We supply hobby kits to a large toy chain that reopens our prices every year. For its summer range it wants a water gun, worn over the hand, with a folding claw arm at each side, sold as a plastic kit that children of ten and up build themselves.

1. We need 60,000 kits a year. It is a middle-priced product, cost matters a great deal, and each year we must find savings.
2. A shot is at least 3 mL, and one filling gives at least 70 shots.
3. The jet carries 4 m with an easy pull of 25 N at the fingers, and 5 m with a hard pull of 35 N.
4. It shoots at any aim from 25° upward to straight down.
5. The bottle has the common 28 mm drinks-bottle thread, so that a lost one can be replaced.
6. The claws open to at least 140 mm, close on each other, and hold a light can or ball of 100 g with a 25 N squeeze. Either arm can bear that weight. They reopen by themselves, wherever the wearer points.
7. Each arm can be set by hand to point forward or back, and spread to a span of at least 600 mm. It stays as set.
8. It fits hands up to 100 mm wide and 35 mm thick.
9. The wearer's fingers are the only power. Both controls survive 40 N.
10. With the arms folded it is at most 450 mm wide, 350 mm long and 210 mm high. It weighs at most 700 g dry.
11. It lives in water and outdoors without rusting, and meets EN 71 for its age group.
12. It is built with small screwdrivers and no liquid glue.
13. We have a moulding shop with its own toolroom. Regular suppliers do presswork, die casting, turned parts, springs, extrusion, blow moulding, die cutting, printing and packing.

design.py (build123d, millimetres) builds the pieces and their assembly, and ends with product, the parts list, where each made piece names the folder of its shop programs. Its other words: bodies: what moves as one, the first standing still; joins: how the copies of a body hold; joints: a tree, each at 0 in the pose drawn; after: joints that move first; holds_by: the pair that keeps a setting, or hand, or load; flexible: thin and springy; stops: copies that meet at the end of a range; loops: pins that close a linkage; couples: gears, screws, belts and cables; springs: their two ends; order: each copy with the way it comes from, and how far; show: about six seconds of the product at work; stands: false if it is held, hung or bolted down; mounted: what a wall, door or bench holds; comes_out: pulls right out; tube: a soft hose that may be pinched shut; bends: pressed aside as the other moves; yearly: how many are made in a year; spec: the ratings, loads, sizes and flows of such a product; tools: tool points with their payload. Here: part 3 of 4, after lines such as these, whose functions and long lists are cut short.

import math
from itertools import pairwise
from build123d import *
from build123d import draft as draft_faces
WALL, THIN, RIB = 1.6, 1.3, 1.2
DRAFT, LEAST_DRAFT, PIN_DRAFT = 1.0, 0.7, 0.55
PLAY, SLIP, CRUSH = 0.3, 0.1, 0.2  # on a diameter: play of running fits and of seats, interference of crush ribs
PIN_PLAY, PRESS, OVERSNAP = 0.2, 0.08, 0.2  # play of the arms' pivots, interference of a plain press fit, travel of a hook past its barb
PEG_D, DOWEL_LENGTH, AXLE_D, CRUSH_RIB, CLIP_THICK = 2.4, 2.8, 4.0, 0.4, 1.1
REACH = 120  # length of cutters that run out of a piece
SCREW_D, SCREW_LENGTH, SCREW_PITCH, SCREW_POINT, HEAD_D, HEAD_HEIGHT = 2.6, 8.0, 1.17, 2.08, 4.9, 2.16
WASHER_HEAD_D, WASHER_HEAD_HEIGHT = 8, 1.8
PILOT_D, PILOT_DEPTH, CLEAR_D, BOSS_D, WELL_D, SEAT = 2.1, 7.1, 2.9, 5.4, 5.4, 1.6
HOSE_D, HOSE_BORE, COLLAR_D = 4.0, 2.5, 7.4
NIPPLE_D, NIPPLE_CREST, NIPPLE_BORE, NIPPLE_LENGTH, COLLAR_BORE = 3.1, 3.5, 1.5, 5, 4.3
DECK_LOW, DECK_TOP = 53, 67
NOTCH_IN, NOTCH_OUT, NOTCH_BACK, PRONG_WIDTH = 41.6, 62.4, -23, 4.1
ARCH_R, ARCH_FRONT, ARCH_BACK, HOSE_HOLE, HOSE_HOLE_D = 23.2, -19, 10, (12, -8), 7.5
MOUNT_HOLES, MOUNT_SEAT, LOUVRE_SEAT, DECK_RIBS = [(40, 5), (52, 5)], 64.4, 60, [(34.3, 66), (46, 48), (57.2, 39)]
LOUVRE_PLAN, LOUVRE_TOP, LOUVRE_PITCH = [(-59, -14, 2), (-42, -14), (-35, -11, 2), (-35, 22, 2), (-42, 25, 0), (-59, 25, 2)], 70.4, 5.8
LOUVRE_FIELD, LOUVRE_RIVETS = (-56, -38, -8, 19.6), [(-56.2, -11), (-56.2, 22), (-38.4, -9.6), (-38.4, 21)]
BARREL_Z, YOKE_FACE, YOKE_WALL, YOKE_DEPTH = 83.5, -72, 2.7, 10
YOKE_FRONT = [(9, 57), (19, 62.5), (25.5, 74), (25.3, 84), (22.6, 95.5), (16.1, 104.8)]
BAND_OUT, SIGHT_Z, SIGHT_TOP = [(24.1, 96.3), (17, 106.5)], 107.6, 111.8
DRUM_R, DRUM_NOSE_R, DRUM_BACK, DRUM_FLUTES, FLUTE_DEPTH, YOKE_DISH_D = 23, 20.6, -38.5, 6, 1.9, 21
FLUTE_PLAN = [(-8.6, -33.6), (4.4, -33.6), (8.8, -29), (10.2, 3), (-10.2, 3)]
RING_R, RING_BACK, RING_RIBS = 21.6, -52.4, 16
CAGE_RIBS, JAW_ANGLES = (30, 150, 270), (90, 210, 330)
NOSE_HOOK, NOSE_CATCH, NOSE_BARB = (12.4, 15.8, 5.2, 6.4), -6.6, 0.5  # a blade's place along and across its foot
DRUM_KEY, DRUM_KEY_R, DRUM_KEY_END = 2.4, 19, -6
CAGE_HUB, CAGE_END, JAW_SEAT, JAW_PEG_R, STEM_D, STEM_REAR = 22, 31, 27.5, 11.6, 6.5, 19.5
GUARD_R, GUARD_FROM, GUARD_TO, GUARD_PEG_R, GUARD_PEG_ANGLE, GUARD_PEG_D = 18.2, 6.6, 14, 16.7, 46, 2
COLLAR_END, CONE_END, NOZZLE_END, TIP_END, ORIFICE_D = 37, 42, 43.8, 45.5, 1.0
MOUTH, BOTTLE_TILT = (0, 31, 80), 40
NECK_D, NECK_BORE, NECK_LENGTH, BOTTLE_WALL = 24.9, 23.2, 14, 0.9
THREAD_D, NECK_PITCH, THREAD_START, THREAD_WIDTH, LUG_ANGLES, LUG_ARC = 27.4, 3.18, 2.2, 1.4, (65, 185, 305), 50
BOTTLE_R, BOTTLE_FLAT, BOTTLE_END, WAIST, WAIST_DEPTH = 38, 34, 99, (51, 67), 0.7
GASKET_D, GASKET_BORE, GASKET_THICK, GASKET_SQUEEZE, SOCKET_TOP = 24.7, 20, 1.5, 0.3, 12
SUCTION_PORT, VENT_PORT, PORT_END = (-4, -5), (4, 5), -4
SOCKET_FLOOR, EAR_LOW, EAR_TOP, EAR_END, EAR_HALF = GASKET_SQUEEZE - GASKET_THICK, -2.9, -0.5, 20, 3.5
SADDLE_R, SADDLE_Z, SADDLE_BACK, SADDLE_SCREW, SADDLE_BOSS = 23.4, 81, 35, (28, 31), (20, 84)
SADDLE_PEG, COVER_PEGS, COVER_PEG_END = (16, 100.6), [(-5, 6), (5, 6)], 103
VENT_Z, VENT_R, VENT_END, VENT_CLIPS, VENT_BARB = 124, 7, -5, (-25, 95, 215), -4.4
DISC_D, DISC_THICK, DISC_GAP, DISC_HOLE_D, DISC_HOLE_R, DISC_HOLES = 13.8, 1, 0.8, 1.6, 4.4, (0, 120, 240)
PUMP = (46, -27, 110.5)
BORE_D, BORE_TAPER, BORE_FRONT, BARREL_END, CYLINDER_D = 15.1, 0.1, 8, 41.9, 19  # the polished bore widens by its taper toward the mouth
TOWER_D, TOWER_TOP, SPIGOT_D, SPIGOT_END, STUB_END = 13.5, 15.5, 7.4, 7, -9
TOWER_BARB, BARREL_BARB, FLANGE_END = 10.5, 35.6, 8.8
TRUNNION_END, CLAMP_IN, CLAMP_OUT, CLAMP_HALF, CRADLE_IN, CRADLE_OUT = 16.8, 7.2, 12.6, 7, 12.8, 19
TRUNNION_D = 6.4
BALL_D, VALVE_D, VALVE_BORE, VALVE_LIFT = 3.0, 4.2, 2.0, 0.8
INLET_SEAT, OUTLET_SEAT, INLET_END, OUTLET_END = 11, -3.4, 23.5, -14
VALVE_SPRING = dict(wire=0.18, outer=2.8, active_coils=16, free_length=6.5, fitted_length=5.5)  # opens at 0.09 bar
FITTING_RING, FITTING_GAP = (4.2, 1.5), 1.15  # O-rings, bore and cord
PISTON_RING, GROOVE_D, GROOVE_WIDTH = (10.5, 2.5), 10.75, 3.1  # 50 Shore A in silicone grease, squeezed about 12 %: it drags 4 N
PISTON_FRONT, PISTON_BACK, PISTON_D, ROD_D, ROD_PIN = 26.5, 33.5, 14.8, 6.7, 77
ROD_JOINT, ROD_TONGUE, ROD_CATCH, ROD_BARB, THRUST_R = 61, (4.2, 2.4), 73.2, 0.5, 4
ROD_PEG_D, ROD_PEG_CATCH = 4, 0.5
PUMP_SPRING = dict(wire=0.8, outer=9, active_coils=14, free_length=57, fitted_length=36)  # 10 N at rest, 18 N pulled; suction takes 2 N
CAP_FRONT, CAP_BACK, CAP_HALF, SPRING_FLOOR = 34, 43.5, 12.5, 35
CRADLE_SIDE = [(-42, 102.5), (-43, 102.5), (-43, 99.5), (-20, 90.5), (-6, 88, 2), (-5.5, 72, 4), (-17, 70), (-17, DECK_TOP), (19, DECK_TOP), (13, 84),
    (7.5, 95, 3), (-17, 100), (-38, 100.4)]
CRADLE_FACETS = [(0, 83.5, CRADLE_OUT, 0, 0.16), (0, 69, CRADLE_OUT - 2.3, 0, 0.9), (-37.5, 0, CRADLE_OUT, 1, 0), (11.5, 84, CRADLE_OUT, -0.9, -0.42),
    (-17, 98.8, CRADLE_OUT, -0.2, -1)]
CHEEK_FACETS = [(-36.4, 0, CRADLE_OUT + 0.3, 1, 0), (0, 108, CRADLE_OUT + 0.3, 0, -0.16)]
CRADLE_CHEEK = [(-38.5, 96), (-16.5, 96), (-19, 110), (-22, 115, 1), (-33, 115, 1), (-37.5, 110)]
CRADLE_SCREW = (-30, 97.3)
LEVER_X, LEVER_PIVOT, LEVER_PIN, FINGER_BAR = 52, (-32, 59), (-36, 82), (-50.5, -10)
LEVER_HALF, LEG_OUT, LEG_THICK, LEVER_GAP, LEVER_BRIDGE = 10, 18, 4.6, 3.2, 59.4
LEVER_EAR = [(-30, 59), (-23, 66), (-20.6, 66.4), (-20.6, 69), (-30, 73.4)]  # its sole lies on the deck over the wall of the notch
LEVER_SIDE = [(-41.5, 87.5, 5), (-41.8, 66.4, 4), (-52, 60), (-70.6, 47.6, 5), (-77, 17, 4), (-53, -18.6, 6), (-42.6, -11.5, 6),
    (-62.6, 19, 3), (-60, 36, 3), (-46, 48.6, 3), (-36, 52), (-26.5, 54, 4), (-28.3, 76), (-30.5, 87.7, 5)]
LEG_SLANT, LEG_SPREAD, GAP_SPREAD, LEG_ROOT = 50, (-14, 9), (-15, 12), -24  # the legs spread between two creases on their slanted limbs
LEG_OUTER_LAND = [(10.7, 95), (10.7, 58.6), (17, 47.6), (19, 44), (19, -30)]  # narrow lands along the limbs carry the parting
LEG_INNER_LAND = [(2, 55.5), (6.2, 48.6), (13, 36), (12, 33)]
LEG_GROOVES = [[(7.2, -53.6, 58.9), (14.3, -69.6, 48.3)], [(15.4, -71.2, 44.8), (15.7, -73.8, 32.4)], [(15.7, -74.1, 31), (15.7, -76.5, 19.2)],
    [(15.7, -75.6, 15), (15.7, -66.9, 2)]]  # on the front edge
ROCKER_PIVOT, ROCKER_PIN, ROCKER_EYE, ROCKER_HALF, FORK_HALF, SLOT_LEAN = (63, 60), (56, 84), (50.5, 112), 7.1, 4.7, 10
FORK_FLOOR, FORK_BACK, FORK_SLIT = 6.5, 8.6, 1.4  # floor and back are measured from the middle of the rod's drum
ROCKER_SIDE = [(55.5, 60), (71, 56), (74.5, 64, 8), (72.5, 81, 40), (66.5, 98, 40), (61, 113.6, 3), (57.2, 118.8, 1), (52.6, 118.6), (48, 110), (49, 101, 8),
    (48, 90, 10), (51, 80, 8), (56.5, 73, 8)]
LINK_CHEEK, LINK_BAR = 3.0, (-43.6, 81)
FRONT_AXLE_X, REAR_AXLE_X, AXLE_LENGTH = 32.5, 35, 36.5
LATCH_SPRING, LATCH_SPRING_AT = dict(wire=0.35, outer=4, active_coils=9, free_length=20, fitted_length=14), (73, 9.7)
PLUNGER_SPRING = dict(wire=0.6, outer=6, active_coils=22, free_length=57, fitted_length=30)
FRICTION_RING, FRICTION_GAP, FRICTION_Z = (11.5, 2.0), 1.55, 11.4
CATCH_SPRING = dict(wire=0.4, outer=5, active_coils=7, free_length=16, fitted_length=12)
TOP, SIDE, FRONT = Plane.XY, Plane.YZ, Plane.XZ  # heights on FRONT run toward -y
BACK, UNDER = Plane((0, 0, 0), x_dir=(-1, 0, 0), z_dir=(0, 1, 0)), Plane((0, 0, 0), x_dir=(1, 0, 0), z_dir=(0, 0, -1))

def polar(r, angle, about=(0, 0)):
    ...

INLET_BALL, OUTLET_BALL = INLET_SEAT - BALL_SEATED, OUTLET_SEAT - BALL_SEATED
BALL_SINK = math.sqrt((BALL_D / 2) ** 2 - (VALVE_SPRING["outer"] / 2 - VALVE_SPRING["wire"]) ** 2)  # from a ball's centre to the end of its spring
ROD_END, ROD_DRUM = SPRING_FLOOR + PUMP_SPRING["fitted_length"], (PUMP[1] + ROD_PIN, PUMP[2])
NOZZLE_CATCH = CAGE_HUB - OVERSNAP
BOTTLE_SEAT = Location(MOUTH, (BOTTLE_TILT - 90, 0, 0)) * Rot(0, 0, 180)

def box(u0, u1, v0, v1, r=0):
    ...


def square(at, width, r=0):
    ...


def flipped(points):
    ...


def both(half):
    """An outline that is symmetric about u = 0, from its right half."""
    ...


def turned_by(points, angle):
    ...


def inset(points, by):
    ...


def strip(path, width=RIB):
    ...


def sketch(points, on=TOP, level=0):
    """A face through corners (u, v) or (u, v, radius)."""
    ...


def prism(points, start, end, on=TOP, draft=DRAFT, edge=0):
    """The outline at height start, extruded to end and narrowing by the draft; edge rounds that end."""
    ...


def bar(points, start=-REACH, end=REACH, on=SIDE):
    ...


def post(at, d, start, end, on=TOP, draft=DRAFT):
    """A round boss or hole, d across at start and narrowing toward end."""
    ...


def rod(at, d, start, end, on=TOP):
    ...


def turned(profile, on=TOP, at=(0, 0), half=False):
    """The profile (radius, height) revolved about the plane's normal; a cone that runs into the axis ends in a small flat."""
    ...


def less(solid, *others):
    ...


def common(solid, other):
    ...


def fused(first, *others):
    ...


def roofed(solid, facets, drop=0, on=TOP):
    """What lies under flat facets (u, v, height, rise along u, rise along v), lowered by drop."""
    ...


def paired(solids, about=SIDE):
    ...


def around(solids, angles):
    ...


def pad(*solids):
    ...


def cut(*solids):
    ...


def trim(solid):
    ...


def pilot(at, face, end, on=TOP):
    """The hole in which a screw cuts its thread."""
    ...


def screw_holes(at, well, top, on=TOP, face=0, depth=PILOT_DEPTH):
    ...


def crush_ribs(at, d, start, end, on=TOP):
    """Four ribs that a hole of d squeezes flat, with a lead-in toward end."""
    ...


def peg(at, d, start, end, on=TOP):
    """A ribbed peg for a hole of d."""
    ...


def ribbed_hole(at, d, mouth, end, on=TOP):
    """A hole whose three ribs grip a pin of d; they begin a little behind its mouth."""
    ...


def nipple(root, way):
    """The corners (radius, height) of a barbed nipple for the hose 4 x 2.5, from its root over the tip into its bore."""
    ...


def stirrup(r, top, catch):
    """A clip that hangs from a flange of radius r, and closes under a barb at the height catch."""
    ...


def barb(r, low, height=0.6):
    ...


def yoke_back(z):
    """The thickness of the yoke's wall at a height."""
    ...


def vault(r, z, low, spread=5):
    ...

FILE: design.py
def make_louvre_plate():
    x0, x1, y0, _ = LOUVRE_FIELD
    slats = [common(bar([(x0 - 1, y), (x1 + 1, y + 10), (x1 + 1, y + 9 + LOUVRE_PITCH), (x0 - 1, y + LOUVRE_PITCH - 1)], LOUVRE_TOP - 0.6, 80, TOP),
            bar(box(*LOUVRE_FIELD), 60, 90, TOP))
        for y in (y0 - 5.4 + k * LOUVRE_PITCH for k in range(5))]
    bosses = [post(p, BOSS_D + 0.2, LOUVRE_TOP - 1, LOUVRE_SEAT + SEAT) for p in flipped(MOUNT_HOLES)]
    with BuildPart() as plate:
        pad(prism(LOUVRE_PLAN, DECK_TOP, LOUVRE_TOP, edge=0.6))
        cut(less(prism(inset(LOUVRE_PLAN, WALL), DECK_TOP - 1, LOUVRE_TOP - 2), *bosses),
            *slats,
            *(rod(p, 2.2, LOUVRE_TOP - 0.6, 80) for p in LOUVRE_RIVETS))
        pad(*bosses)
        cut(*(pilot(p, LOUVRE_SEAT + SEAT, LOUVRE_SEAT + SEAT + PILOT_DEPTH) for p in flipped(MOUNT_HOLES)))
    return plate.part


def make_band():
    face, back, (foot, top) = -YOKE_FACE, -YOKE_FACE - YOKE_DEPTH - 1, YOKE_FRONT[-2:]
    ramp = [(-face - 1, 100), (-face - 1, 113), (-back - 5, 113), (-back, 106.8), (-back, 100)]
    with BuildPart() as band:
        pad(prism(both([(BAND_OUT[0][0] + 0.3, foot[1] + 0.2), BAND_OUT[1]]), face, back, FRONT),
            common(prism(both([(3.5, 105.5), (3.3, SIGHT_TOP)]), face, back + 0.2, FRONT), bar(ramp)))
        cut(prism(both([(foot[0] + 1.85, 93), (top[0] + 0.05, top[1] + 0.05)]), face, back - 1, FRONT, -PIN_DRAFT),
            bar(box(-2.1, 2.1, 103, SIGHT_Z + 2.5), face - 2.1, face + 1, FRONT),
            rod((0, SIGHT_Z), PEG_D, face, face - 7, FRONT))
    return band.part


def make_sight():
    with BuildPart() as sight:
        pad(prism(both([(2, -6.6), (3.9, -1.5), (2.6, 4.4)]), 0, 3.6), peg((0, 0), PEG_D, 0, -6))
        cut(prism(both([(0.9, -5), (2.3, -1.5), (1.3, 2.8)]), 4, 2))
    return sight.part


def make_drum():
    front = -YOKE_WALL - 0.1
    body = lambda by, over=0: turned([(0, front + over), (DRUM_NOSE_R - by, front + over), (DRUM_R - 0.2 - by, -34), (DRUM_R - by, DRUM_BACK - over),
            (0, DRUM_BACK - over)])
    flute = less(prism(FLUTE_PLAN, -23.5, -17, FRONT, 32), body(FLUTE_DEPTH, 5),
        common(prism(both([(6, -38), (5.4, 6)]), -17, -23, FRONT, 35), body(FLUTE_DEPTH - 1.1, 4)))
    inner, _, _, far = NOSE_HOOK
    lugs = [turned_by([(u, side * v) for u, v in ((inner, far + SLIP / 2), (17, far + SLIP / 2), (16, far + 2.4), (inner, far + 2.4))], a)
        for side in (1, -1) for a in CAGE_RIBS]
    with BuildPart() as drum:
        pad(body(0))
        cut(*around([flute], [k * 360 / DRUM_FLUTES - 30 for k in range(DRUM_FLUTES)]))
        cut(body(FLUTE_DEPTH + RIB, 1),
            rod((0, 0), 2 * RING_R - 0.6, DRUM_BACK - 1, DRUM_BACK + 2.9))
        # lugs that lie on the yoke and take the nose cage's hooks, and the groove for the yoke's key
        pad(*(prism(lug, -yoke_back(BARREL_Z + min(z for _, z in lug)), NOSE_CATCH + OVERSNAP, draft=PIN_DRAFT) for lug in lugs))
        cut(prism(inset(box(-DRUM_KEY / 2, DRUM_KEY / 2, -DRUM_R - 1, -DRUM_KEY_R), -SLIP), 0, DRUM_KEY_END - 0.3, draft=PIN_DRAFT))
    return drum.part


def make_ribbed_ring():
    grip, crest = RING_R - 0.3 - SLIP, RING_R - 0.3 + CRUSH / 2
    rib = [(grip - 0.5, DRUM_BACK), (crest, DRUM_BACK), (crest, DRUM_BACK + 1.8), (grip - 0.1, DRUM_BACK + 2.7),
        (grip - 0.5, DRUM_BACK + 2.7)]
    with BuildPart() as ring:
        with BuildSketch(Plane.XZ):
            Polygon((grip - WALL, DRUM_BACK + 2.8), (grip, DRUM_BACK + 2.8), (grip, DRUM_BACK), (DRUM_R, DRUM_BACK), (DRUM_R, DRUM_BACK - 1.3),
                (RING_R - 0.6, DRUM_BACK - 1.3), (RING_R - 0.9, RING_BACK), (grip - WALL - 0.3, RING_BACK), align=None)
        revolve(axis=Axis.Z)
        pad(*around([prism([(RING_R - 1.4, -2.9), (RING_R + 0.7, -2.2), (RING_R + 0.7, 2.2), (RING_R - 1.4, 2.9)], DRUM_BACK - 1, RING_BACK + 0.1)],
                [k * 360 / RING_RIBS for k in range(RING_RIBS)]),
            *around([Solid.revolve(sketch(rib, FRONT), 2, Axis.Z)], range(14, 360, 30)))
    return ring.part


def guard_pegs():
    return [polar(GUARD_PEG_R, side * GUARD_PEG_ANGLE) for side in (1, -1)]


def stem_hole(start, end):
    return post((0, 0), STEM_D + SLIP, start - 1, end + 1, draft=-PIN_DRAFT)


def hook_ways(start, end):
    """Grooves that let the nozzle's hooks pass."""
    return prism(box(-1.55, 1.55, -STEM_D / 2 - 0.8, STEM_D / 2 + 0.8), start - 1, end + 1, draft=PIN_DRAFT)


def make_nose_cage():
    rib = common(prism(box(5, 25, -2.2, 2.2), 0, 32, draft=0.6),
        bar([(14.4, 0), (20.2, 0), (19.8, CAGE_HUB), (11, CAGE_END - 0.2), (7.5, CAGE_END - 0.2), (7.5, CAGE_HUB), (14.1, 17)], on=FRONT))
    ears = prism([(14.8, -2), (13.9, -6.2, 1.5), (18.4, -6.4, 2), (19.2, -2), (19.2, 2), (18.4, 6.4, 2), (13.9, 6.2, 1.5), (14.8, 2)], 0, GUARD_FROM)
    inner, outer, near, far = NOSE_HOOK  # the hooks pass through the yoke and snap behind the drum's lugs
    hook = common(prism(box(inner, outer, 0, 9), NOSE_CATCH - 2.2, 2, draft=PIN_DRAFT),
        bar([(near - 0.1, 1.6), (far - 0.1, 1.6), (far, NOSE_CATCH), (far + NOSE_BARB, NOSE_CATCH), (far + NOSE_BARB, NOSE_CATCH - 0.5),
            (far - 0.3, NOSE_CATCH - 2.2), (near + 0.15, NOSE_CATCH - 2.2)]))
    foot = bar([(inner + 0.2, near), (inner + 2.6, 2.4), (outer - 0.2, 2.4), (outer - 0.2, near)], 0, 1.6, TOP)
    with BuildPart() as cage:
        pad(*around([rib, ears, *paired([hook, foot], FRONT)], CAGE_RIBS),
            post((0, 0), 18.5, CAGE_HUB, CAGE_END),
            *around([prism(box(8, 14, -2.6, 2.6), CAGE_HUB + 0.1, JAW_SEAT)], JAW_ANGLES))
        cut(*around([post((JAW_PEG_R, 0), PEG_D, JAW_SEAT, CAGE_HUB + 1, draft=PIN_DRAFT),
                *(post(p, GUARD_PEG_D, GUARD_FROM, 2.4, draft=PIN_DRAFT) for p in guard_pegs())], JAW_ANGLES),
            less(post((0, 0), 14.6, CAGE_HUB - 1, CAGE_END - 2), post((0, 0), STEM_D + 3.2, CAGE_END, CAGE_HUB)),
            stem_hole(CAGE_HUB, CAGE_END))
    return cage.part


def make_guard():
    bow = [(GUARD_R - 1.9, GUARD_FROM), (GUARD_R - 0.4, GUARD_FROM), (GUARD_R - 0.3, GUARD_TO - 1.4), (GUARD_R + 0.3, GUARD_TO - 1.4),
        (GUARD_R + 0.3, GUARD_TO), (GUARD_R - 2.1, GUARD_TO)]
    with BuildPart() as guard:
        pad(Solid.revolve(sketch(bow, FRONT), 80, Axis.Z).rotate(Axis.Z, -40),
            *paired([prism([polar(15, 37), polar(GUARD_R + 0.6, 36), polar(GUARD_R + 0.8, 52), polar(15, 50.5)], GUARD_TO, GUARD_FROM)], FRONT),
            *(peg(p, GUARD_PEG_D, GUARD_FROM, 3) for p in guard_pegs()))
    return guard.part


def make_nozzle_jaw():
    """Built with x along the barrel and z outward from its axis."""
    side = [(JAW_SEAT, 9.5), (JAW_SEAT, 13.6), (32.5, 16.6), (39, 16.8), (46.6, 13.6), (47.2, 8.8), (44.4, 6.4), (40.5, 7.4), (39.5, 9.4)]
    plan = [(JAW_SEAT - 0.1, -2.9), (33, -3.7), (42, -3.7), (48, -2.7), (48, 2.7), (42, 3.7), (33, 3.7), (JAW_SEAT - 0.1, 2.9)]
    crown = [(0, y, 15.3, 0, -math.copysign(1, y)) for y in (3.5, -3.5)]
    with BuildPart() as jaw:
        pad(roofed(common(prism(plan, 5, 18, draft=LEAST_DRAFT), bar(side, on=FRONT)), crown),
            common(bar(inset(side, -0.5), on=FRONT), prism(box(31, 45.6, -0.9, 0.9), 13.4, 19)),
            peg((0, JAW_PEG_R), PEG_D, JAW_SEAT, JAW_SEAT - 4, SIDE))
        cut(common(prism(inset(plan, WALL), 4, 18), bar([(29, 3), (29, 12.4), (33, 14.6), (39, 14.8), (45, 12), (45.4, 3)], on=FRONT)))
    return jaw.part


def make_nozzle_tip():
    """Its nipple goes into the hose while that hangs out in front of the nozzle; pushed home, the nozzle's bore is its collar."""
    with BuildPart() as tip:
        pad(turned([(ORIFICE_D / 2, TIP_END), (2.9, TIP_END), (3.6, NOZZLE_END), *nipple(NOZZLE_END, -1), (NIPPLE_BORE / 2 - 0.05, TIP_END - 1.6),
            (ORIFICE_D / 2, TIP_END - 1)]))
    return tip.part


def make_nozzle():
    """Holds cone and collar under its head, and snaps behind the cage's hub; the hose then keeps its two prongs apart."""
    r, bore, catch = STEM_D / 2, COLLAR_BORE / 2, NOZZLE_CATCH
    hook = bar([(r - 0.9, catch), (r + 0.55, catch), (r + 0.55, catch - 0.4), (r - 0.3, STEM_REAR), (r - 0.9, STEM_REAR)], -1.3, 1.3)
    with BuildPart() as nozzle:
        with BuildSketch(Plane.XZ):
            Polygon((0, STEM_REAR), (r, STEM_REAR), (r, CONE_END), (4.8, CONE_END), (4.6, CONE_END + 1.2), (3.7, NOZZLE_END), (0, NOZZLE_END), align=None)
        revolve(axis=Axis.Z)
        pad(*paired([hook], FRONT))
        cut(turned([(0, STEM_REAR - 1), (bore + 0.2, STEM_REAR - 1), (bore, NOZZLE_END - NIPPLE_LENGTH), (bore, NOZZLE_END - 1), (bore + 0.3, NOZZLE_END),
                (0, NOZZLE_END)]),
            prism(box(-5, 5, -1.1, 1.1), STEM_REAR - 1, CAGE_END - 1))
    return nozzle.part


def make_nozzle_collar():
    notch = box(4.9, 8, -1.2, 1.2)
    with BuildPart() as collar:
        pad(post((0, 0), 12.8, CAGE_END, COLLAR_END, draft=PIN_DRAFT))
        cut(stem_hole(CAGE_END, COLLAR_END),
            hook_ways(CAGE_END, COLLAR_END),
            *around([prism(notch, CAGE_END - 1, COLLAR_END - 1.6)], range(0, 360, 90)),
            *around([prism(notch, COLLAR_END + 1, CAGE_END + 1.6)], range(45, 360, 90)))
    return collar.part


def make_nozzle_cone():
    with BuildPart() as cone:
        with BuildSketch(Plane.XZ):
            Polygon((STEM_D / 2 + 0.15, COLLAR_END), (6.5, COLLAR_END), (6.4, COLLAR_END + 1.8), (5.7, COLLAR_END + 2.2), (5, CONE_END),
                ((STEM_D + SLIP) / 2, CONE_END), align=None)
        revolve(axis=Axis.Z)
        cut(hook_ways(COLLAR_END, CONE_END))
    return cone.part


# Bottle and its seat


def bottle_body(by=0):
    shoulder, end, (low, high) = NECK_LENGTH + 1, BOTTLE_END, WAIST
    waist = lambda r: [(r, low - 1), (r - WAIST_DEPTH, low + 1), (r - WAIST_DEPTH, high - 1), (r, high + 1)]
    side = inset([(-5, shoulder - 1), (NECK_D / 2, shoulder), (28, shoulder + 4, 12),
            (BOTTLE_R, shoulder + 15, 12), *waist(BOTTLE_R), (BOTTLE_R, end - 12, 10), (31, end - 3, 10), (-5, end + 0.5)],
        by)
    side = [(0, side[0][1] + 0.25), *side[1:-1], (0, side[-1][1] - 0.5)]
    across = inset(both([(BOTTLE_FLAT, -5), *waist(BOTTLE_FLAT), (BOTTLE_FLAT, end + 5)]), by)
    flats = fused(*paired([prism(across, 0, BOTTLE_R + 2, FRONT)], FRONT))
    return fused(common(turned(side), flats), rod((0, 0), NECK_BORE if by else NECK_D, -by, shoulder + 3))


def thread(root, crest, height, start, arc):
    """A run of the neck's thread between two radii, from the angle start on."""
    middle, flank = (NECK_D + THREAD_D) / 4, math.copysign(0.4, crest - root)
    half = lambda r: THREAD_WIDTH / 2 - flank * (r - middle)
    section = sketch([(r, height + side * half(r)) for r, side in ((root, -1), (crest, -1), (crest, 1), (root, 1))], FRONT)
    run = Solid.sweep(section, Wire([Edge.make_helix(NECK_PITCH, NECK_PITCH * arc / 360, middle)]), is_frenet=True)
    return Pos(0, 0, NECK_PITCH * start / 360) * Rot(0, 0, start) * run


def bottle_skin():
    return fused(bottle_body(), *(thread(NECK_D / 2 - 0.2, THREAD_D / 2, THREAD_START, start, 180) for start in range(0, 720, 180)))


def make_bottle():
    with BuildPart() as bottle:
        pad(bottle_skin())
        cut(bottle_body(BOTTLE_WALL),
            post((0, 0), NECK_BORE - 0.2, NECK_LENGTH + 0.8, NECK_LENGTH + 2.6, draft=-43))
    return bottle.part


def make_gasket():
    with BuildPart() as gasket:
        with BuildSketch():
            Circle(GASKET_D / 2)
            Circle(GASKET_BORE / 2, mode=Mode.SUBTRACT)
        extrude(amount=GASKET_THICK)
    return gasket.part


def socket_barrel(play=0, top=SOCKET_TOP):
    return post((0, 0), THREAD_D + 2 * WALL + 0.8 + play, EAR_LOW, top)


def make_bottle_socket():
    """Three lugs take the 28 mm drink-bottle thread, each over a window outside the gasket; built along the bottle's axis."""
    bore, ports = THREAD_D / 2 + 0.2, (SUCTION_PORT, VENT_PORT)
    lug, inner = THREAD_START + THREAD_WIDTH + 0.04, NECK_D / 2 + 0.1
    window = lambda top: Solid.revolve(sketch([(inner - 0.1, EAR_LOW - 1), (bore + 0.4, EAR_LOW - 1), (bore + 0.2, top), (inner + 0.1, top)], FRONT),
        LUG_ARC + 4, Axis.Z)
    with BuildPart() as socket:
        pad(socket_barrel(),
            bar(box(-EAR_END, EAR_END, -EAR_HALF, EAR_HALF), EAR_LOW, EAR_TOP, TOP),
            *(turned([(0, EAR_LOW + 1), (COLLAR_D / 2, EAR_LOW + 1), (COLLAR_D / 2, PORT_END), *nipple(PORT_END, -1), (0, PORT_END - NIPPLE_LENGTH)], at=p)
                for p in ports))
        cut(post((0, 0), 2 * bore - 0.1, SOCKET_FLOOR, 30, draft=-DRAFT),
            *(post(p, NIPPLE_BORE, PORT_END - NIPPLE_LENGTH - 0.1, 1, draft=-PIN_DRAFT) for p in ports))
        pad(less(rod((0, 0), GASKET_BORE + 0.5, SOCKET_FLOOR, 0), rod((0, 0), GASKET_BORE - 1.9, EAR_LOW, 1)))
        cut(*(window(lug + NECK_PITCH * start / 360).rotate(Axis.Z, start - 2) for start in LUG_ANGLES))
        pad(*(thread(bore + 0.5, NECK_D / 2 + 0.25, lug, start, LUG_ARC) for start in LUG_ANGLES))
    return socket.part


def saddle_half(side):
    """Half of the grey arch behind the navy one; the two close over the ears of the bottle's socket."""
    foot = DECK_TOP - 0.2
    screw_x, screw_y = SADDLE_SCREW
    ear_plane = Plane((0, *MOUTH[1:]), x_dir=(0, *polar(1, BOTTLE_TILT - 90)), z_dir=(1, 0, 0))
    hood = lambda by, front: common(vault(SADDLE_R - by, SADDLE_Z, 55),
        prism(box(front, SADDLE_BACK - by, foot - 5 * by, 110), -by, 30, SIDE, PIN_DRAFT))
    with BuildPart() as saddle:
        pad(hood(0, ARCH_BACK + 0.1),
            post(SADDLE_BOSS, 9, 22, 28.5, SIDE),
            common(prism(box(screw_y - 3.4, screw_y + 3.4, foot, DECK_TOP + 3), 0, screw_x + 3, SIDE, PIN_DRAFT),
                bar(box(23, 40, 0, 50), 60, DECK_TOP + SEAT, TOP)))
        cut(less(hood(WALL, 0), prism(box(-EAR_HALF - THIN, EAR_HALF + THIN, EAR_LOW - THIN, 9), 24, THREAD_D / 2 + 2.6, ear_plane),
                prism(box(SADDLE_PEG[0] - 2.5, SADDLE_PEG[0] + 2.5, SADDLE_PEG[1] - 2.3, 110), 14, 0, SIDE, PIN_DRAFT)),
            post(SADDLE_BOSS, 5.8, 29, 23.4, SIDE))
        cut(BOTTLE_SEAT * rod((0, 0), THREAD_D + 4.6, -9, 30),
            BOTTLE_SEAT * rod((0, 0), 2 * BOTTLE_R, NECK_LENGTH + 0.4, 40),  # clears the bottle's shoulder
            prism(box(-EAR_HALF - 0.05, EAR_HALF + 0.05, EAR_LOW - 0.05, EAR_TOP + 0.05), THREAD_D / 2, EAR_END + 0.2, ear_plane, PIN_DRAFT),
            rod(SADDLE_SCREW, CLEAR_D, 60, 72),
            bar(box(screw_x, 40, screw_y - CLEAR_D / 2, screw_y + CLEAR_D / 2), 60, 72, TOP))
        if side > 0:
            pad(rod(SADDLE_PEG, PEG_D, -2.8, 1, SIDE))
        else:
            cut(rod(SADDLE_PEG, PEG_D + 0.2, -1, 3, SIDE))
            mirror(about=SIDE, mode=Mode.REPLACE)
    return saddle.part


def make_left_saddle():
    return saddle_half(1)


def make_right_saddle():
    return saddle_half(-1)


def make_arch_cover():
    z, plan = SADDLE_Z, both([(21.6, 0.6), (21.6, 14), (15, 24, 6), (0, 27, 20)])
    cone = lambda by: turned([(0, 1), (28 - by, 1), (27.8 - by, -5), (25.6 - by, -29), (0, -29)], FRONT, (0, z))
    with BuildPart() as cover:
        pad(common(cone(0), prism(plan, z + 13.4, 112)))
        cut(less(common(cone(WALL), prism(inset([(x, y - 4 * (y < 1), *r) for x, y, *r in plan], WALL), z + 9, 112)),
                *(prism(box(x - 0.7, x + 0.7, 1.2, 8), 112, 90) for x in (-14, -9.5, 0, 9.5, 14)), *(post(p, 4.2, 112, 90) for p in COVER_PEGS)))
        cut(vault(SADDLE_R + 0.05, z, 60),
            common(vault(ARCH_R + 0.05, BARREL_Z, 60), bar(box(-30, 30, -5, ARCH_BACK - 0.3), 60, 112, TOP)),
            *paired([less(prism([(10.5, 1.8), (19, 1.8), (19, 12), (13, 12)], 114, 90), cone(0.6))]))
        pad(*(peg(p, PEG_D, 108, COVER_PEG_END) for p in COVER_PEGS))
    return cover.part


def make_vent_cup():
    """Built from the cap's underside; its rim clamps the disc."""
    with BuildPart() as cup:
        pad(turned([(4.2, VENT_END), (VENT_R - 0.1, VENT_END + 0.4), (VENT_R, -DISC_GAP), (VENT_R - THIN, -DISC_GAP),
                (VENT_R - THIN - 0.1, -2.8), (NIPPLE_BORE / 2 + 0.08, -2.8), *nipple(VENT_END, -1)[::-1]]),
            *around([barb(VENT_R, VENT_BARB, 0.5)], VENT_CLIPS))
    return cup.part


def make_vent_disc():
    """Its middle shuts the cap's hole, until the bottle's vacuum bows it down and air passes its three holes."""
    with BuildPart() as disc:
        with BuildSketch():
            Circle(DISC_D / 2)
            with Locations([polar(DISC_HOLE_R, angle) for angle in DISC_HOLES]):
                Circle(DISC_HOLE_D / 2, mode=Mode.SUBTRACT)
        extrude(amount=DISC_THICK)
    return disc.part


def make_vent_cap():
    seat = [(0.8, 0.7), (2.2, 0.7), (2.4, 0), (3.2, 0), (3.4, 0.7), (5.5, 0.7), (5.7, 0)]
    with BuildPart() as cap:
        pad(turned([*seat, (VENT_R + 0.1, 0), (VENT_R + 0.1, -1), (VENT_R + 1.2, -1), (VENT_R + 1.1, 1.5), (6, 2.2), (2, 3.6), (0.9, 3.6)]),
            *around([stirrup(VENT_R + 0.1, 1.4, VENT_BARB)], VENT_CLIPS),
            *around([bar([(1.6, 3), (2, 4.1), (VENT_R + 0.6, 2.3), (VENT_R + 0.6, 1)], -0.6, 0.6, FRONT)], [a + 60 for a in VENT_CLIPS]))
        cut(*around([prism(box(VENT_R - 0.1, VENT_R + 3, -1.7, 1.7), 4, VENT_BARB + 0.1)], VENT_CLIPS))
    return cap.part


# Pump


def cylinder_cores():
    """The bore, the tower's chamber and the outlet's chamber, each with the face round its mouth."""
    bore = turned([(0, 1), (1.5, 1), (1.6, 4), (4, BORE_FRONT), (BORE_D / 2, BORE_FRONT), ((BORE_D + BORE_TAPER) / 2, BARREL_END - 2.2),
            (BORE_D / 2 + 0.65, BARREL_END), (BORE_D / 2 + 3, BARREL_END), (BORE_D / 2 + 4, 100), (0, 100)],
        BACK)
    floor = INLET_BALL - BALL_SINK - VALVE_SPRING["fitted_length"]
    tower = less(turned([(0, -2), (VALVE_D / 2 - 0.1, -2), (VALVE_D / 2, SPIGOT_END - FITTING_GAP), (SPIGOT_D / 2, SPIGOT_END - FITTING_GAP),
            (SPIGOT_D / 2 + 0.1, TOWER_TOP), (TOWER_D / 2 + 1, TOWER_TOP), (TOWER_D / 2 + 2, 70), (0, 70)]),
        *paired([bar(box(0.9, 3, -0.7, 0.7), -3, floor, TOP)]))
    seat = -OUTLET_SEAT
    outlet = turned([(0, 1), (VALVE_BORE / 2, 1), (VALVE_BORE / 2, seat), (VALVE_D / 2 - 0.05, seat + (VALVE_D - VALVE_BORE) / 2 - 0.05),
            (VALVE_D / 2, -STUB_END), (SPIGOT_D / 2 + 1, -STUB_END), (SPIGOT_D / 2 + 2, 60), (0, 60)],
        FRONT)
    return bore, tower, outlet


def trunnion():
    """Flares into the tower, and is cored from its end."""
    r = TRUNNION_D / 2
    return turned([(0, 3), (r + 1.3, 3), (r + 1.2, 5.2), (r + 0.1, CLAMP_IN - 0.6, 2), (r, CLAMP_OUT), (r - 0.04, TRUNNION_END - 0.5),
        (r - 0.5, TRUNNION_END), (1.4, TRUNNION_END), (1.3, CLAMP_IN + 1), (0, CLAMP_IN + 1)], SIDE)


def make_cylinder():
    with BuildPart() as cylinder:
        pad(turned([(0, 3), (4, 3), (6, 5.6), (CYLINDER_D / 2, 6.4, 1), (CYLINDER_D / 2, BARREL_END), (0, BARREL_END)], BACK),
            turned([(0, -5.8), (5.4, -4.6), (5.4, 3), (TOWER_D / 2, 6.8), (TOWER_D / 2, TOWER_TOP), (0, TOWER_TOP)]),
            rod((0, 0), SPIGOT_D, 3, -STUB_END, FRONT),
            *paired([trunnion(), barb(TOWER_D / 2, TOWER_BARB), barb(CYLINDER_D / 2, BARREL_BARB).rotate(Axis.X, -90)]))
        cut(*cylinder_cores())
    return cylinder.part


def make_inlet_fitting():
    """Its ring holds it up against its two stirrups, so that the flange stands clear of the tower."""
    grip, seat, flange = (SPIGOT_D - SLIP) / 2, INLET_SEAT, TOWER_TOP + OVERSNAP
    with BuildPart() as fitting:
        pad(turned([(VALVE_D / 2, SPIGOT_END), (grip + 0.01, SPIGOT_END), (grip + 0.1, flange), (TOWER_D / 2 + 0.3, flange),
                (TOWER_D / 2 + 0.2, flange + 1.8), (4.6, flange + 2), (4.2, INLET_END), *nipple(INLET_END, 1), (NIPPLE_BORE / 2, INLET_END - 2),
                (VALVE_BORE / 2 - 0.1, INLET_END - 2.5), (VALVE_BORE / 2, seat), (VALVE_D / 2 - 0.05, seat - (VALVE_D - VALVE_BORE) / 2 + 0.05)]),
            *around([stirrup(TOWER_D / 2 + 0.1, flange + THIN, TOWER_BARB)], (0, 180)))
        cut(*around([prism(box(TOWER_D / 2 - 0.1, 10, -1.7, 1.7), flange + 3, TOWER_BARB + 0.1)], (0, 180)))
    return fitting.part

def make_outlet_fitting():
    """Built with z along the flow."""
    grip, ring, end = (SPIGOT_D + SLIP) / 2, -STUB_END + FITTING_GAP, -OUTLET_END
    floor, tip = BALL_SINK - OUTLET_BALL + VALVE_SPRING["fitted_length"], end + NIPPLE_LENGTH
    with BuildPart() as fitting:
        pad(prism(box(-7, 7, -6, 6, 1), 7, FLANGE_END, draft=0, edge=0.3),
            turned([(0, 8), (4.9, 8), (4.6, end), *nipple(end, 1), (0, tip)]))
        cut(turned([(0, 6), (grip, 6), (grip, ring), (VALVE_D / 2 - 0.3, ring), (VALVE_D / 2 - 0.3, floor),
                (VALVE_BORE / 2, floor), (NIPPLE_BORE / 2, end), (NIPPLE_BORE / 2, tip + 1), (0, tip + 1)]),
            bar(box(-1.8, 1.8, -0.6, 0.6), floor - 1, floor + 0.9, TOP))
    return fitting.part


def make_pump_clamp():
    """Slides on a trunnion; the ramp of its hook draws the outlet fitting onto its ring, which then holds the clamp until the cradle shuts it in."""
    side, boss = box(-10.6, 10.5, -CLAMP_HALF, CLAMP_HALF, 2), TRUNNION_D / 2 + WALL
    hook = [(5.1, -10.55), (CLAMP_IN + 1, -10.55), (CLAMP_IN + 1, -FLANGE_END), (5.9, -FLANGE_END), (5.1, -FLANGE_END - 0.45)]
    with BuildPart() as clamp:
        pad(prism(side, CLAMP_IN, CLAMP_OUT, SIDE, edge=0.9), bar(hook, -5, 5, TOP))
        cut(less(prism(inset(side, WALL + 0.3), CLAMP_IN - 0.1, CLAMP_OUT - WALL, SIDE), prism(box(-boss, boss, -8, 8), CLAMP_OUT, CLAMP_IN + 0.5, SIDE)),
            rod((0, 0), CYLINDER_D + 0.4, 5.4, 15, BACK),
            turned([(0, CLAMP_IN), (TRUNNION_D / 2 + 0.7, CLAMP_IN), (TRUNNION_D / 2 + 0.13, CLAMP_IN + 1.2), ((TRUNNION_D + SLIP) / 2, CLAMP_OUT + 0.1),
                (0, CLAMP_OUT + 0.1)], SIDE))
    return clamp.part


def make_pump_cap():
    """Built with z pointing back along the cylinder; a hook on each side wall snaps behind the cylinder's barb."""
    outline, grip, catch = square((0, 0), 2 * CAP_HALF, 6), (CYLINDER_D + SLIP) / 2, BARREL_BARB - OVERSNAP
    with BuildPart() as cap:
        pad(prism(outline, CAP_FRONT, CAP_BACK, edge=1),
            *paired([prism(box(-2.4, 2.4, CAP_HALF - 1, CAP_HALF + 1.2), CAP_FRONT - 1, CAP_BACK - 1)], FRONT))
        cut(less(prism(inset(outline, WALL), CAP_FRONT - 1.5, BARREL_END), prism(box(-6.5, 6.5, -15, 15), CAP_BACK, BARREL_END - 3)),
            rod((0, 0), 2 * grip, CAP_FRONT, BARREL_END),
            *paired([prism(box(-0.9, 0.9, CAP_HALF + 0.3, 16), CAP_FRONT - 2, CAP_BACK - 2.5)], FRONT))
        # the piston's stop and the hooks
        pad(post((0, 0), 12.8, BARREL_END + 0.5, PISTON_BACK),
            *paired([bar([(grip + 0.4, CAP_FRONT), (CAP_HALF - 1, CAP_FRONT), (CAP_HALF - 1, catch), (grip + 0.05, catch),
                (grip + 0.05, catch - 0.6)], -1.5, 1.5, FRONT)]))
        cut(post((0, 0), 9.8, CAP_BACK + 1, SPRING_FLOOR),
            rod((0, 0), ROD_D + PLAY, CAP_FRONT - 2, CAP_BACK),
            *paired([prism(box(grip - 0.3, CAP_HALF - 1.4, -1.8, 1.8), CAP_BACK + 1, catch - 0.05)]))
    return cap.part


def piston_core():
    """The hollow in the piston's face."""
    return turned([(0, 0), (4.8, 0), (4.3, PISTON_FRONT), (4.2, PISTON_BACK - 2), (0, PISTON_BACK - 2)], BACK)


def make_piston():
    """Piston and rod in one; the rod ends in a split tongue that snaps into its head."""
    middle, groove, half = (PISTON_FRONT + PISTON_BACK) / 2, GROOVE_D / 2, GROOVE_WIDTH / 2
    (width, thick), shoulder = ROD_TONGUE, ROD_JOINT - OVERSNAP
    tongue = both([(width / 2, shoulder - 1), (width / 2, ROD_CATCH), (width / 2 + ROD_BARB, ROD_CATCH), (width / 2 + ROD_BARB, ROD_CATCH + 0.6),
        (width / 2 - 0.5, ROD_CATCH + 3)])
    with BuildPart() as piston:
        pad(turned([(0, PISTON_FRONT), (5.4, PISTON_FRONT), (PISTON_D / 2, PISTON_FRONT + 0.7), (PISTON_D / 2, middle - half - 0.1),
                (groove, middle - half), (groove, middle + half), (PISTON_D / 2, middle + half + 0.1), (PISTON_D / 2, PISTON_BACK - 0.1),
                (ROD_D / 2, PISTON_BACK), (ROD_D / 2, shoulder), (0, shoulder)], BACK),
            bar(tongue, -thick / 2, thick / 2, TOP))
        cut(*(prism(box(side, 5 * side, PISTON_BACK + 1, shoulder - 2), 5 * way, way) for side in (1, -1) for way in (1, -1)),
            bar(box(-0.7, 0.7, ROD_CATCH - 8, ROD_CATCH + 4, 0.6), -thick, thick, TOP),
            piston_core())
    return piston.part


def rod_head_hole():
    """The socket for the rod's tongue, with its lead-in."""
    socket = inset(box(-ROD_TONGUE[0] / 2, ROD_TONGUE[0] / 2, -ROD_TONGUE[1] / 2, ROD_TONGUE[1] / 2), -SLIP / 2)
    return fused(bar(socket, ROD_JOINT, ROD_CATCH, BACK), prism(inset(socket, -0.3), ROD_JOINT, ROD_JOINT + 1, BACK, 20),
        post((0, 0), ROD_D + 2, ROD_JOINT, 0, BACK, -DRAFT))


def make_rod_head():
    """Its spigot leads the spring onto the rod. The rocker pushes on its drum, whose pegs are slanted to snap between the rocker's cheeks."""
    half, peg = FORK_HALF - PLAY, ROD_PEG_D / 2 + 0.1
    with BuildPart() as head:
        pad(*(prism(box(-half - 0.1, half + 0.1, ROD_END, ROD_END + 1.8), 0, z, draft=PIN_DRAFT) for z in (4.6, -4.6)),
            turned([(0, ROD_JOINT), (ROD_D / 2 - 0.1, ROD_JOINT), (ROD_D / 2 + 0.15, ROD_JOINT + 1), (ROD_D / 2 + 0.15, ROD_END + 1), (0, ROD_END + 1)], BACK),
            bar(box(ROD_END + 1, ROD_PIN, -2.8, 2.8), -half, half),
            rod((ROD_PIN, 0), 2 * THRUST_R, -half, half, SIDE))
        pad(common(rod((ROD_PIN, 0), ROD_PEG_D, -REACH, REACH, SIDE),
            bar(both([(FORK_HALF + ROD_PEG_CATCH, ROD_PIN - peg), (half + 0.1, ROD_PIN + peg)]), on=TOP)))
        cut(rod_head_hole(),
            *(prism(box(-2.8, 2.8, ROD_CATCH, ROD_PIN + 1.6), 0, z, draft=-DRAFT) for z in (5, -5)))
    return head.part


def cradle_pilot(side):
    return post((side * (MOUNT_HOLES[1][0] - PUMP[0]), MOUNT_HOLES[1][1]), PILOT_D - 0.06, MOUNT_SEAT + SCREW_LENGTH + 0.7, 0, draft=-PIN_DRAFT)


def cradle_half(outer):
    """Built with x from the pump's middle plane; the inner half takes the head of the screw. The pump rocks down toward the bridge as it is worked."""
    (y, z), bore = PUMP[1:], (TRUNNION_D + PIN_PLAY) / 2
    boss = bore + WALL
    bridge = [(-42, 102.5), (-43, 102.5), (-43, 99.5), (-20, 90.5), (-7, 90.5), (1.5, 94), (1.5, 95.3), (-24, 99.6), (-38, 100.5)]
    foot = [(-17, 70), (-17, DECK_TOP), (19, DECK_TOP), (16.4, 74.2), (-5.6, 74.2)]
    rooms = [[(-24.6, 94.2), (-19.3, 92.1), (-7.4, 92.1), (-5, 93), (-5, 94.8), (-24.6, 98.1)],
        [(-10, 68.5), (2.3, 68.5), (2.3, 72.2), (-3.6, 72.2), (-6, 70.7), (-10, 70)], [(7.7, 68.5), (15.2, 68.5), (14.2, 72.2), (7.7, 72.2)]]
    with BuildPart() as cradle:
        pad(roofed(prism(CRADLE_SIDE, CRADLE_IN, CRADLE_OUT, SIDE, LEAST_DRAFT), CRADLE_FACETS, on=SIDE),
            roofed(prism(CRADLE_CHEEK, CRADLE_IN, CRADLE_OUT + 0.3, SIDE, edge=0.9), CHEEK_FACETS, on=SIDE),
            *(prism(block, CRADLE_IN, 0, SIDE, PIN_DRAFT) for block in (bridge, foot)),
            *(post(CRADLE_SCREW, WELL_D + 2.4, CRADLE_IN, end, SIDE, PIN_DRAFT) for end in (0, CRADLE_OUT)))
        # pockets, the trunnion's bearing and the screw holes
        cut(roofed(prism([(-3.8, 75.4), (14, 75.4), (11.2, 83.6), (6, 93.4), (3.5, 94), (-4.2, 88.8)], CRADLE_IN - 1, CRADLE_OUT - WALL, SIDE),
                CRADLE_FACETS, 2, SIDE),
            *(prism(room, -1, CRADLE_IN + 1.5, SIDE, LEAST_DRAFT) for room in rooms),
            less(prism([(-36.2, 100.6), (-32.6, 100.6), (-31.6, 101.6), (-28.4, 101.6), (-27.2, 100.4), (-19, 100.2),
                (-20.6, 109.5), (-23, 113.4), (-32, 113.4), (-35.8, 109.5)], CRADLE_IN - 1, CRADLE_OUT - 2, SIDE),
                prism(box(y - boss, y + boss, z - boss, 118), CRADLE_OUT, CRADLE_IN - 2, SIDE)),
            turned([(0, 0), (bore + 0.4, 0), (bore + 0.4, CRADLE_IN), (bore, CRADLE_IN + 0.4), (bore - 0.04, TRUNNION_END + 0.2), (0, TRUNNION_END + 0.2)],
                SIDE, (y, z)),
            prism(box(y - 2, y + 2, z + 1, 118), CRADLE_IN - 1, CRADLE_IN + 2.6, SIDE))
        cut(*screw_holes(CRADLE_SCREW, not outer, CRADLE_OUT + 2, SIDE), cradle_pilot(1))
        if outer:
            cut(post(CRADLE_SCREW, WELL_D, CRADLE_OUT + 1, PILOT_DEPTH + WALL, SIDE))
        else:
            mirror(about=SIDE, mode=Mode.REPLACE)
    return cradle.part


def make_outer_cradle():
    return cradle_half(True)


def make_inner_cradle():
    return cradle_half(False)


# Lever, link and rocker: x from each one's middle plane


def lever_holes():
    return fused(bar(box(-60, -24, -18, 90), -REACH, -LEG_OUT - 3),
        *(post(p, AXLE_D + PLAY - 0.05, LEVER_HALF + 1, -LEG_OUT - 4, SIDE, -PIN_DRAFT) for p in (LEVER_PIVOT, LEVER_PIN)),
        rod(FINGER_BAR, AXLE_D + SLIP, -LEG_OUT - 4, LEG_OUT - 2, SIDE))


def make_lever():
    """Two grooved legs that spread from a narrow head, and carry the roller between their ends."""
    crease = Vector(1, 0, 0).cross(Vector(0, *polar(-1, LEG_SLANT)))
    slant = Plane(crease * LEG_ROOT, x_dir=(1, 0, 0), z_dir=crease)
    outline = lambda head, leg, spread: both([(head, -60), (head, spread[0], 14), (leg, spread[1], 14), (leg, 60)])
    grooves = [common(prism([(x + side * 0.8, z) for side in (1, -1) for x, _, z in run[::side]], 78, 48, FRONT, PIN_DRAFT),
        bar([*((y + 2.6, z) for _, y, z in run), *((-90, z) for *_, z in run[::-1])])) for run in LEG_GROOVES]
    with BuildPart() as lever:
        pad(common(prism(outline(LEVER_HALF + 0.3, LEG_OUT + 0.3, LEG_SPREAD), 0, -70, slant, LEAST_DRAFT), bar(LEVER_SIDE)))
        trim(prism(both(LEG_OUTER_LAND), 20, 85, FRONT, PIN_DRAFT))
        # gap between the legs, grooves, window and panel in the front
        cut(common(prism(outline(LEVER_GAP - 0.3, LEG_OUT - LEG_THICK - 0.3, GAP_SPREAD), 0, -70, slant, -LEAST_DRAFT),
                prism(box(-30, 30, -30, LEVER_BRIDGE), 20, 85, FRONT, -PIN_DRAFT)),
            prism(both(LEG_INNER_LAND), 20, 85, FRONT, -PIN_DRAFT),
            *paired([*grooves, prism(box(5.6, 8, 60.2, 65), 56, 36.5, FRONT, PIN_DRAFT)]),
            prism(box(-LEVER_GAP, LEVER_GAP, LEVER_BRIDGE + 1.7, 64.2), 52, 37, FRONT),
            prism(box(-LEVER_HALF + 1.6, LEVER_HALF - 1.6, 70, 78.5), 43, 40.8, FRONT))
        cut(*paired([prism(box(x, LEVER_HALF - 2, z0, z1), 25, floor, FRONT, PIN_DRAFT)
                for x, z0, z1, floor in ((0.8, 71.8, 78, 38.6), (0.8, 66.4, 70.2, 39), (0.8, 62.4, 65, 35), (6, 52.6, 55.4, 47), (6.2, 50.5, 54, 39))]),
            lever_holes())
        # two ears come down on the deck if the lever is pushed forward, so that it cannot pull the rod's head off
        pad(*paired([common(prism(box(LEVER_HALF - 1.9, LEVER_HALF - 0.1, 55, 80), 29, 19, FRONT, PIN_DRAFT), bar(LEVER_EAR))]))
    return lever.part


def make_finger_bar():
    half = LEG_OUT - LEG_THICK - 2 * PLAY
    with BuildPart() as roller:
        pad(turned([(2.42, -half), (6.2, -half), (6.3, -half + 1), (6.2, -half + 2.4), (5.7, -half + 2.6), (4.7, -3, 40), (4.3, half),
            ((AXLE_D + PLAY) / 2, half)]))
    return roller.part


def make_keeper():
    """Sits on the lever's axle, and covers the head of the link's pin."""
    outline, face = [(-35, 53.5, 3), (-27.4, 58, 3), (-32, 70), (-35, 83, 1), (-38.5, 83, 1), (-41.5, 66, 2)], FRONT_AXLE_X + 0.5
    with BuildPart() as keeper:
        pad(prism(outline, face, face + 3.2, SIDE), post(LEVER_PIVOT, 6.4, face + 3, NOTCH_IN - PRONG_WIDTH, SIDE))
        cut(prism([(-35, 65), (-34, 70), (-36.7, 79), (-39.3, 66.5)], face + 4, face + 1.6, SIDE),
            ribbed_hole(LEVER_PIVOT, AXLE_D, NOTCH_IN - PRONG_WIDTH, face - 0.5, SIDE))
    return keeper.part


def link_holes():
    """Both pins go in from the inner side."""
    return fused(bar(box(-42, 62, 76, 90), -REACH, -14), rod(LEVER_PIN, AXLE_D + SLIP, -15, LEVER_X - PUMP[0] + LEVER_HALF + LINK_CHEEK - 0.8, SIDE),
        rod(ROCKER_PIN, AXLE_D + SLIP, -15, ROCKER_HALF + LINK_CHEEK - 0.8, SIDE))


def make_pull_link():
    shift, front, rear = LEVER_X - PUMP[0], LEVER_HALF + 0.2, ROCKER_HALF + 0.2
    wide = rear + LINK_CHEEK
    plan = [(shift - front - LINK_CHEEK, -48), (shift + front + LINK_CHEEK, -48), (shift + front + LINK_CHEEK, -22), (wide + 0.6, -14), (wide, 20),
        (wide, 65), (-wide, 65), (-wide, -14), (shift - front - LINK_CHEEK, -22)]
    side = [(-45.5, 77.8, 4), (-14, 77.8), (20, 80.5), (36, 79.5), (60.6, 79.5, 4.3), (60.4, 88.5, 4.3), (34, 88.5), (20, 86), (-45.3, 86.2, 4)]
    with BuildPart() as link:
        pad(common(prism(plan, 77, 90, draft=0.6), bar(side)))
        cut(prism(box(shift - front, shift + front, -50, -24.5), 77, 90, draft=-0.6),
            prism(box(-rear, rear, 42, 70), 77, 90, draft=-0.6),
            *(prism(room, 91, floor) for room, floor in (([(-5.4, -22.8), (17.4, -22.8), (9.4, -14.6), (9.2, -4), (-8.5, -4), (-8.5, -14)], 79.9),
                (box(-8.5, 8.7, -2.6, 18), 81.6), (box(-8.5, 8.5, 19.4, 40.4), 81.8))))
        pad(rod(LINK_BAR, 3.2, shift - front - 1, shift + front + 1, SIDE))
        cut(link_holes())
    return link.part


def rocker_fork():
    """The gap between the cheeks, with a groove for each peg of the rod's head."""
    ((y, z),), peg, groove = turned_by([ROD_DRUM], SLOT_LEAN), (ROD_PEG_D + PLAY) / 2, FORK_HALF + ROD_PEG_CATCH + PLAY
    side = [(y - 20, z - FORK_FLOOR), (y + FORK_BACK, z - FORK_FLOOR, 8), polar(60, 90 - DRAFT, (y + FORK_BACK, z - FORK_FLOOR)), (y - 20, z + 50)]
    return fused(common(prism(box(-FORK_HALF, FORK_HALF, y - 14, y + 30), z - FORK_FLOOR - 1, z + 40, draft=-PIN_DRAFT), bar(side)),
        prism(box(-groove, groove, y - peg, y + peg), z - peg, z + 40, draft=-PIN_DRAFT))  # the grooves run out at the top


def rocker_wall():
    """The fork's back wall stands free between two slits, so that the cheeks can spring over the pegs."""
    ((y, z),), half = turned_by([ROD_DRUM], SLOT_LEAN), FORK_HALF - FORK_SLIT
    return prism(box(-half, half, y - 30, y + 30), z - FORK_FLOOR - 1, z + 12, draft=PIN_DRAFT)


def rocker_seat():
    """The room before the back wall, with the half-round seat in which the rod's drum turns."""
    (y, z), seat = turned_by([ROD_DRUM, polar(PIN_PLAY / 2, 180, ROD_DRUM)], SLOT_LEAN)
    side = fused(bar(box(y - 40, y, z - FORK_FLOOR, z + 20)), rod(seat, 2 * THRUST_R + PIN_PLAY, -REACH, REACH, SIDE))
    return fused(common(rocker_wall(), side), prism(box(-1.1, 1.1, z - 3.7, z + 3.7), -y, -y - 8, FRONT))  # the wall is cored out


def make_rocker():
    """Built with its fork upright."""
    ribs, on = [[(50, 98), (70, 97)], [(56, 90), (70, 95)], [(56, 81), (76, 79)], [(57, 73), (76, 76)]], SIDE.rotated((SLOT_LEAN, 0, 0))
    with BuildPart() as rocker:
        pad(prism(ROCKER_SIDE, 0, ROCKER_HALF - 0.1, on),
            post(ROCKER_PIVOT, 16, 0, ROCKER_HALF, on),
            post(ROCKER_EYE, 14.8, 0, ROCKER_HALF, on))
        cut(less(prism(inset(ROCKER_SIDE, THIN), ROCKER_HALF + 1, 1, on), post(ROCKER_PIVOT, 16, 0, 9, on),
                post(ROCKER_EYE, 19.5, 0, 9, on), post(ROCKER_PIN, 7, 0, 9, on), *(prism(strip(r, 1.4), 0, 9, on) for r in ribs)),
            less(post(ROCKER_PIVOT, 13.2, 9, 1, on), post(ROCKER_PIVOT, 7, 0, ROCKER_HALF, on)),
            *(post(p, AXLE_D + PLAY, 0, 9, on, -PIN_DRAFT) for p in (ROCKER_PIVOT, ROCKER_PIN)))
        mirror(about=SIDE)
        cut(less(rocker_fork(), rocker_wall()), rocker_seat())
    return rocker.part


def pin(length, grip, head=0):
    """A moulded pin along x, with a lead-in at its tip, and crush ribs for the first wall that it passes."""
    with BuildPart() as shank:
        pad(turned([(0, 0), (AXLE_D / 2, 0), (AXLE_D / 2, length - 0.5), (AXLE_D / 2 - 0.4, length), (0, length)], SIDE),
            crush_ribs((0, 0), AXLE_D + SLIP, 0, grip, SIDE))
        if head:
            pad(rod((0, 0), 6, -head, 0, SIDE))
    return shank.part


def make_axle():
    return pin(AXLE_LENGTH, FRONT_AXLE_X + AXLE_LENGTH - NOTCH_OUT - 0.3)


def make_front_pin():
    return pin(2 * (LEVER_HALF + LINK_CHEEK) - 0.9, LINK_CHEEK, 2.4)


def make_rear_pin():
    return pin(2 * (ROCKER_HALF + LINK_CHEEK) - 0.9, LINK_CHEEK, 1.2)


def make_finger_pin():
    return pin(2 * LEG_OUT - 2.6, LEG_THICK - 0.6)


# Springs and bought parts


def coil(spring):
    with BuildPart() as tube:
        with BuildSketch():
            Circle(spring["outer"] / 2)
            Circle(spring["outer"] / 2 - spring["wire"], mode=Mode.SUBTRACT)
        extrude(amount=spring["fitted_length"])
    return tube.part


def make_pump_spring():
    return coil(PUMP_SPRING)


def make_valve_spring():
    return coil(VALVE_SPRING)


def make_plunger_spring():
    return coil(PLUNGER_SPRING)


def make_latch_spring():
    return coil(LATCH_SPRING)


def make_catch_spring():
    return coil(CATCH_SPRING)


def screw_blank(head):
    """A tapping screw with the corners (radius, height) of its head."""
    with BuildPart() as screw:
        with BuildSketch(Plane.XZ):
            Polygon((0, -SCREW_LENGTH), (0.25, -SCREW_LENGTH), (SCREW_D / 2, SCREW_POINT - SCREW_LENGTH), (SCREW_D / 2, 0), *head, align=None)
        revolve(axis=Axis.Z)
    return screw.part


def make_screw():
    with BuildPart() as screw:
        pad(screw_blank([(HEAD_D / 2, 0), (HEAD_D / 2, 1.25), (1.65, HEAD_HEIGHT), (0, HEAD_HEIGHT)]))
        cut(*around([bar(box(-1.3, 1.3, -0.3, 0.3), 1, 3, TOP)], (0, 90)))
    return screw.part


def make_pivot_screw():
    r = WASHER_HEAD_D / 2
    with BuildPart() as screw:
        pad(screw_blank([(r, 0), (r, 0.7), (r - 1.4, WASHER_HEAD_HEIGHT), (0, WASHER_HEAD_HEIGHT)]))
        cut(bar(box(-r, r, -0.4, 0.4), 0.9, 3, TOP))
    return screw.part


def o_ring(bore, cord):
    with BuildPart() as ring:
        Torus((bore + cord) / 2, cord / 2)
    return ring.part


def make_piston_ring():
    return o_ring(*PISTON_RING)


def make_fitting_ring():
    return o_ring(*FITTING_RING)


def make_friction_ring():
    return o_ring(*FRICTION_RING)


def make_valve_ball():
    with BuildPart() as ball:
        Sphere(BALL_D / 2)
    return ball.part


def hose(start, way_out, through, end, way_in, straight=NIPPLE_LENGTH):
    """A hose that is stretched over a nipple at each end, and runs through the points between."""
    start, way_out, end, way_in = Vector(start), Vector(way_out), Vector(end), Vector(way_in)
    stretched, cuff = math.sqrt(NIPPLE_D**2 + HOSE_D**2 - HOSE_BORE**2) / 2, NIPPLE_LENGTH + 1
    profile = lambda length: [(HOSE_BORE / 2, length), (HOSE_BORE / 2, cuff), (NIPPLE_D / 2, cuff - 2), (NIPPLE_D / 2, 0), (stretched, 0),
        (stretched, cuff - 2), (HOSE_D / 2, cuff), (HOSE_D / 2, length)]
    ends = (start, way_out, cuff + 0.2), (end, -way_in, straight + 1.2)
    first, last = (place + way * length for place, way, length in ends)
    with BuildLine() as run:
        Spline(first, *through, last, tangents=(way_out, way_in), tangent_scalars=(1, 1))
    cuffs = [face for place, way, length in ends
        for face in turned(profile(length), Plane(place, z_dir=way)).faces().sort_by(Axis(place, way))[:-1]]
    walls = [face for d in (HOSE_D, HOSE_BORE) for face in Shell.sweep(Wire.make_circle(d / 2, Plane(first, z_dir=way_out)), run.wire()).faces()]
    with BuildPart() as tube:
        add(Solid(Shell(cuffs + walls)))
    return tube.part


def make_hose_collar():
    """Slides up the hose over the nipple, and squeezes the hose's wall by a third on the barb."""
    r, bore = COLLAR_D / 2, COLLAR_BORE / 2
    with BuildPart() as collar:
        pad(turned([(bore + 0.3, 0), (r + 0.05, 0), (r - 0.05, NIPPLE_LENGTH - 0.3), (r - 0.35, NIPPLE_LENGTH), (bore, NIPPLE_LENGTH), (bore, 1)]))
    return collar.part


def port(at):
    return (BOTTLE_SEAT * Pos(*at, PORT_END)).position, (0, *polar(-1, BOTTLE_TILT))


def make_suction_hose():
    x, y = HOSE_HOLE
    return hose(*port(SUCTION_PORT), [(7, 9, 67), (10.5, -3, 76), (x, y, 93), (x, y - 0.5, 108), (13.5, -9.5, 129), (22, -13.5, 147), (36, -21, 151)],
        Vector(PUMP) + (0, 0, INLET_END), (0, 0, -1))


def make_vent_hose():
    x, y = HOSE_HOLE
    return hose(*port(VENT_PORT), [(-7, 7, 76.5), (-10.8, -4.5, 85), (-x, y, 100)], (-x, y, VENT_Z + VENT_END), (0, 0, 1))
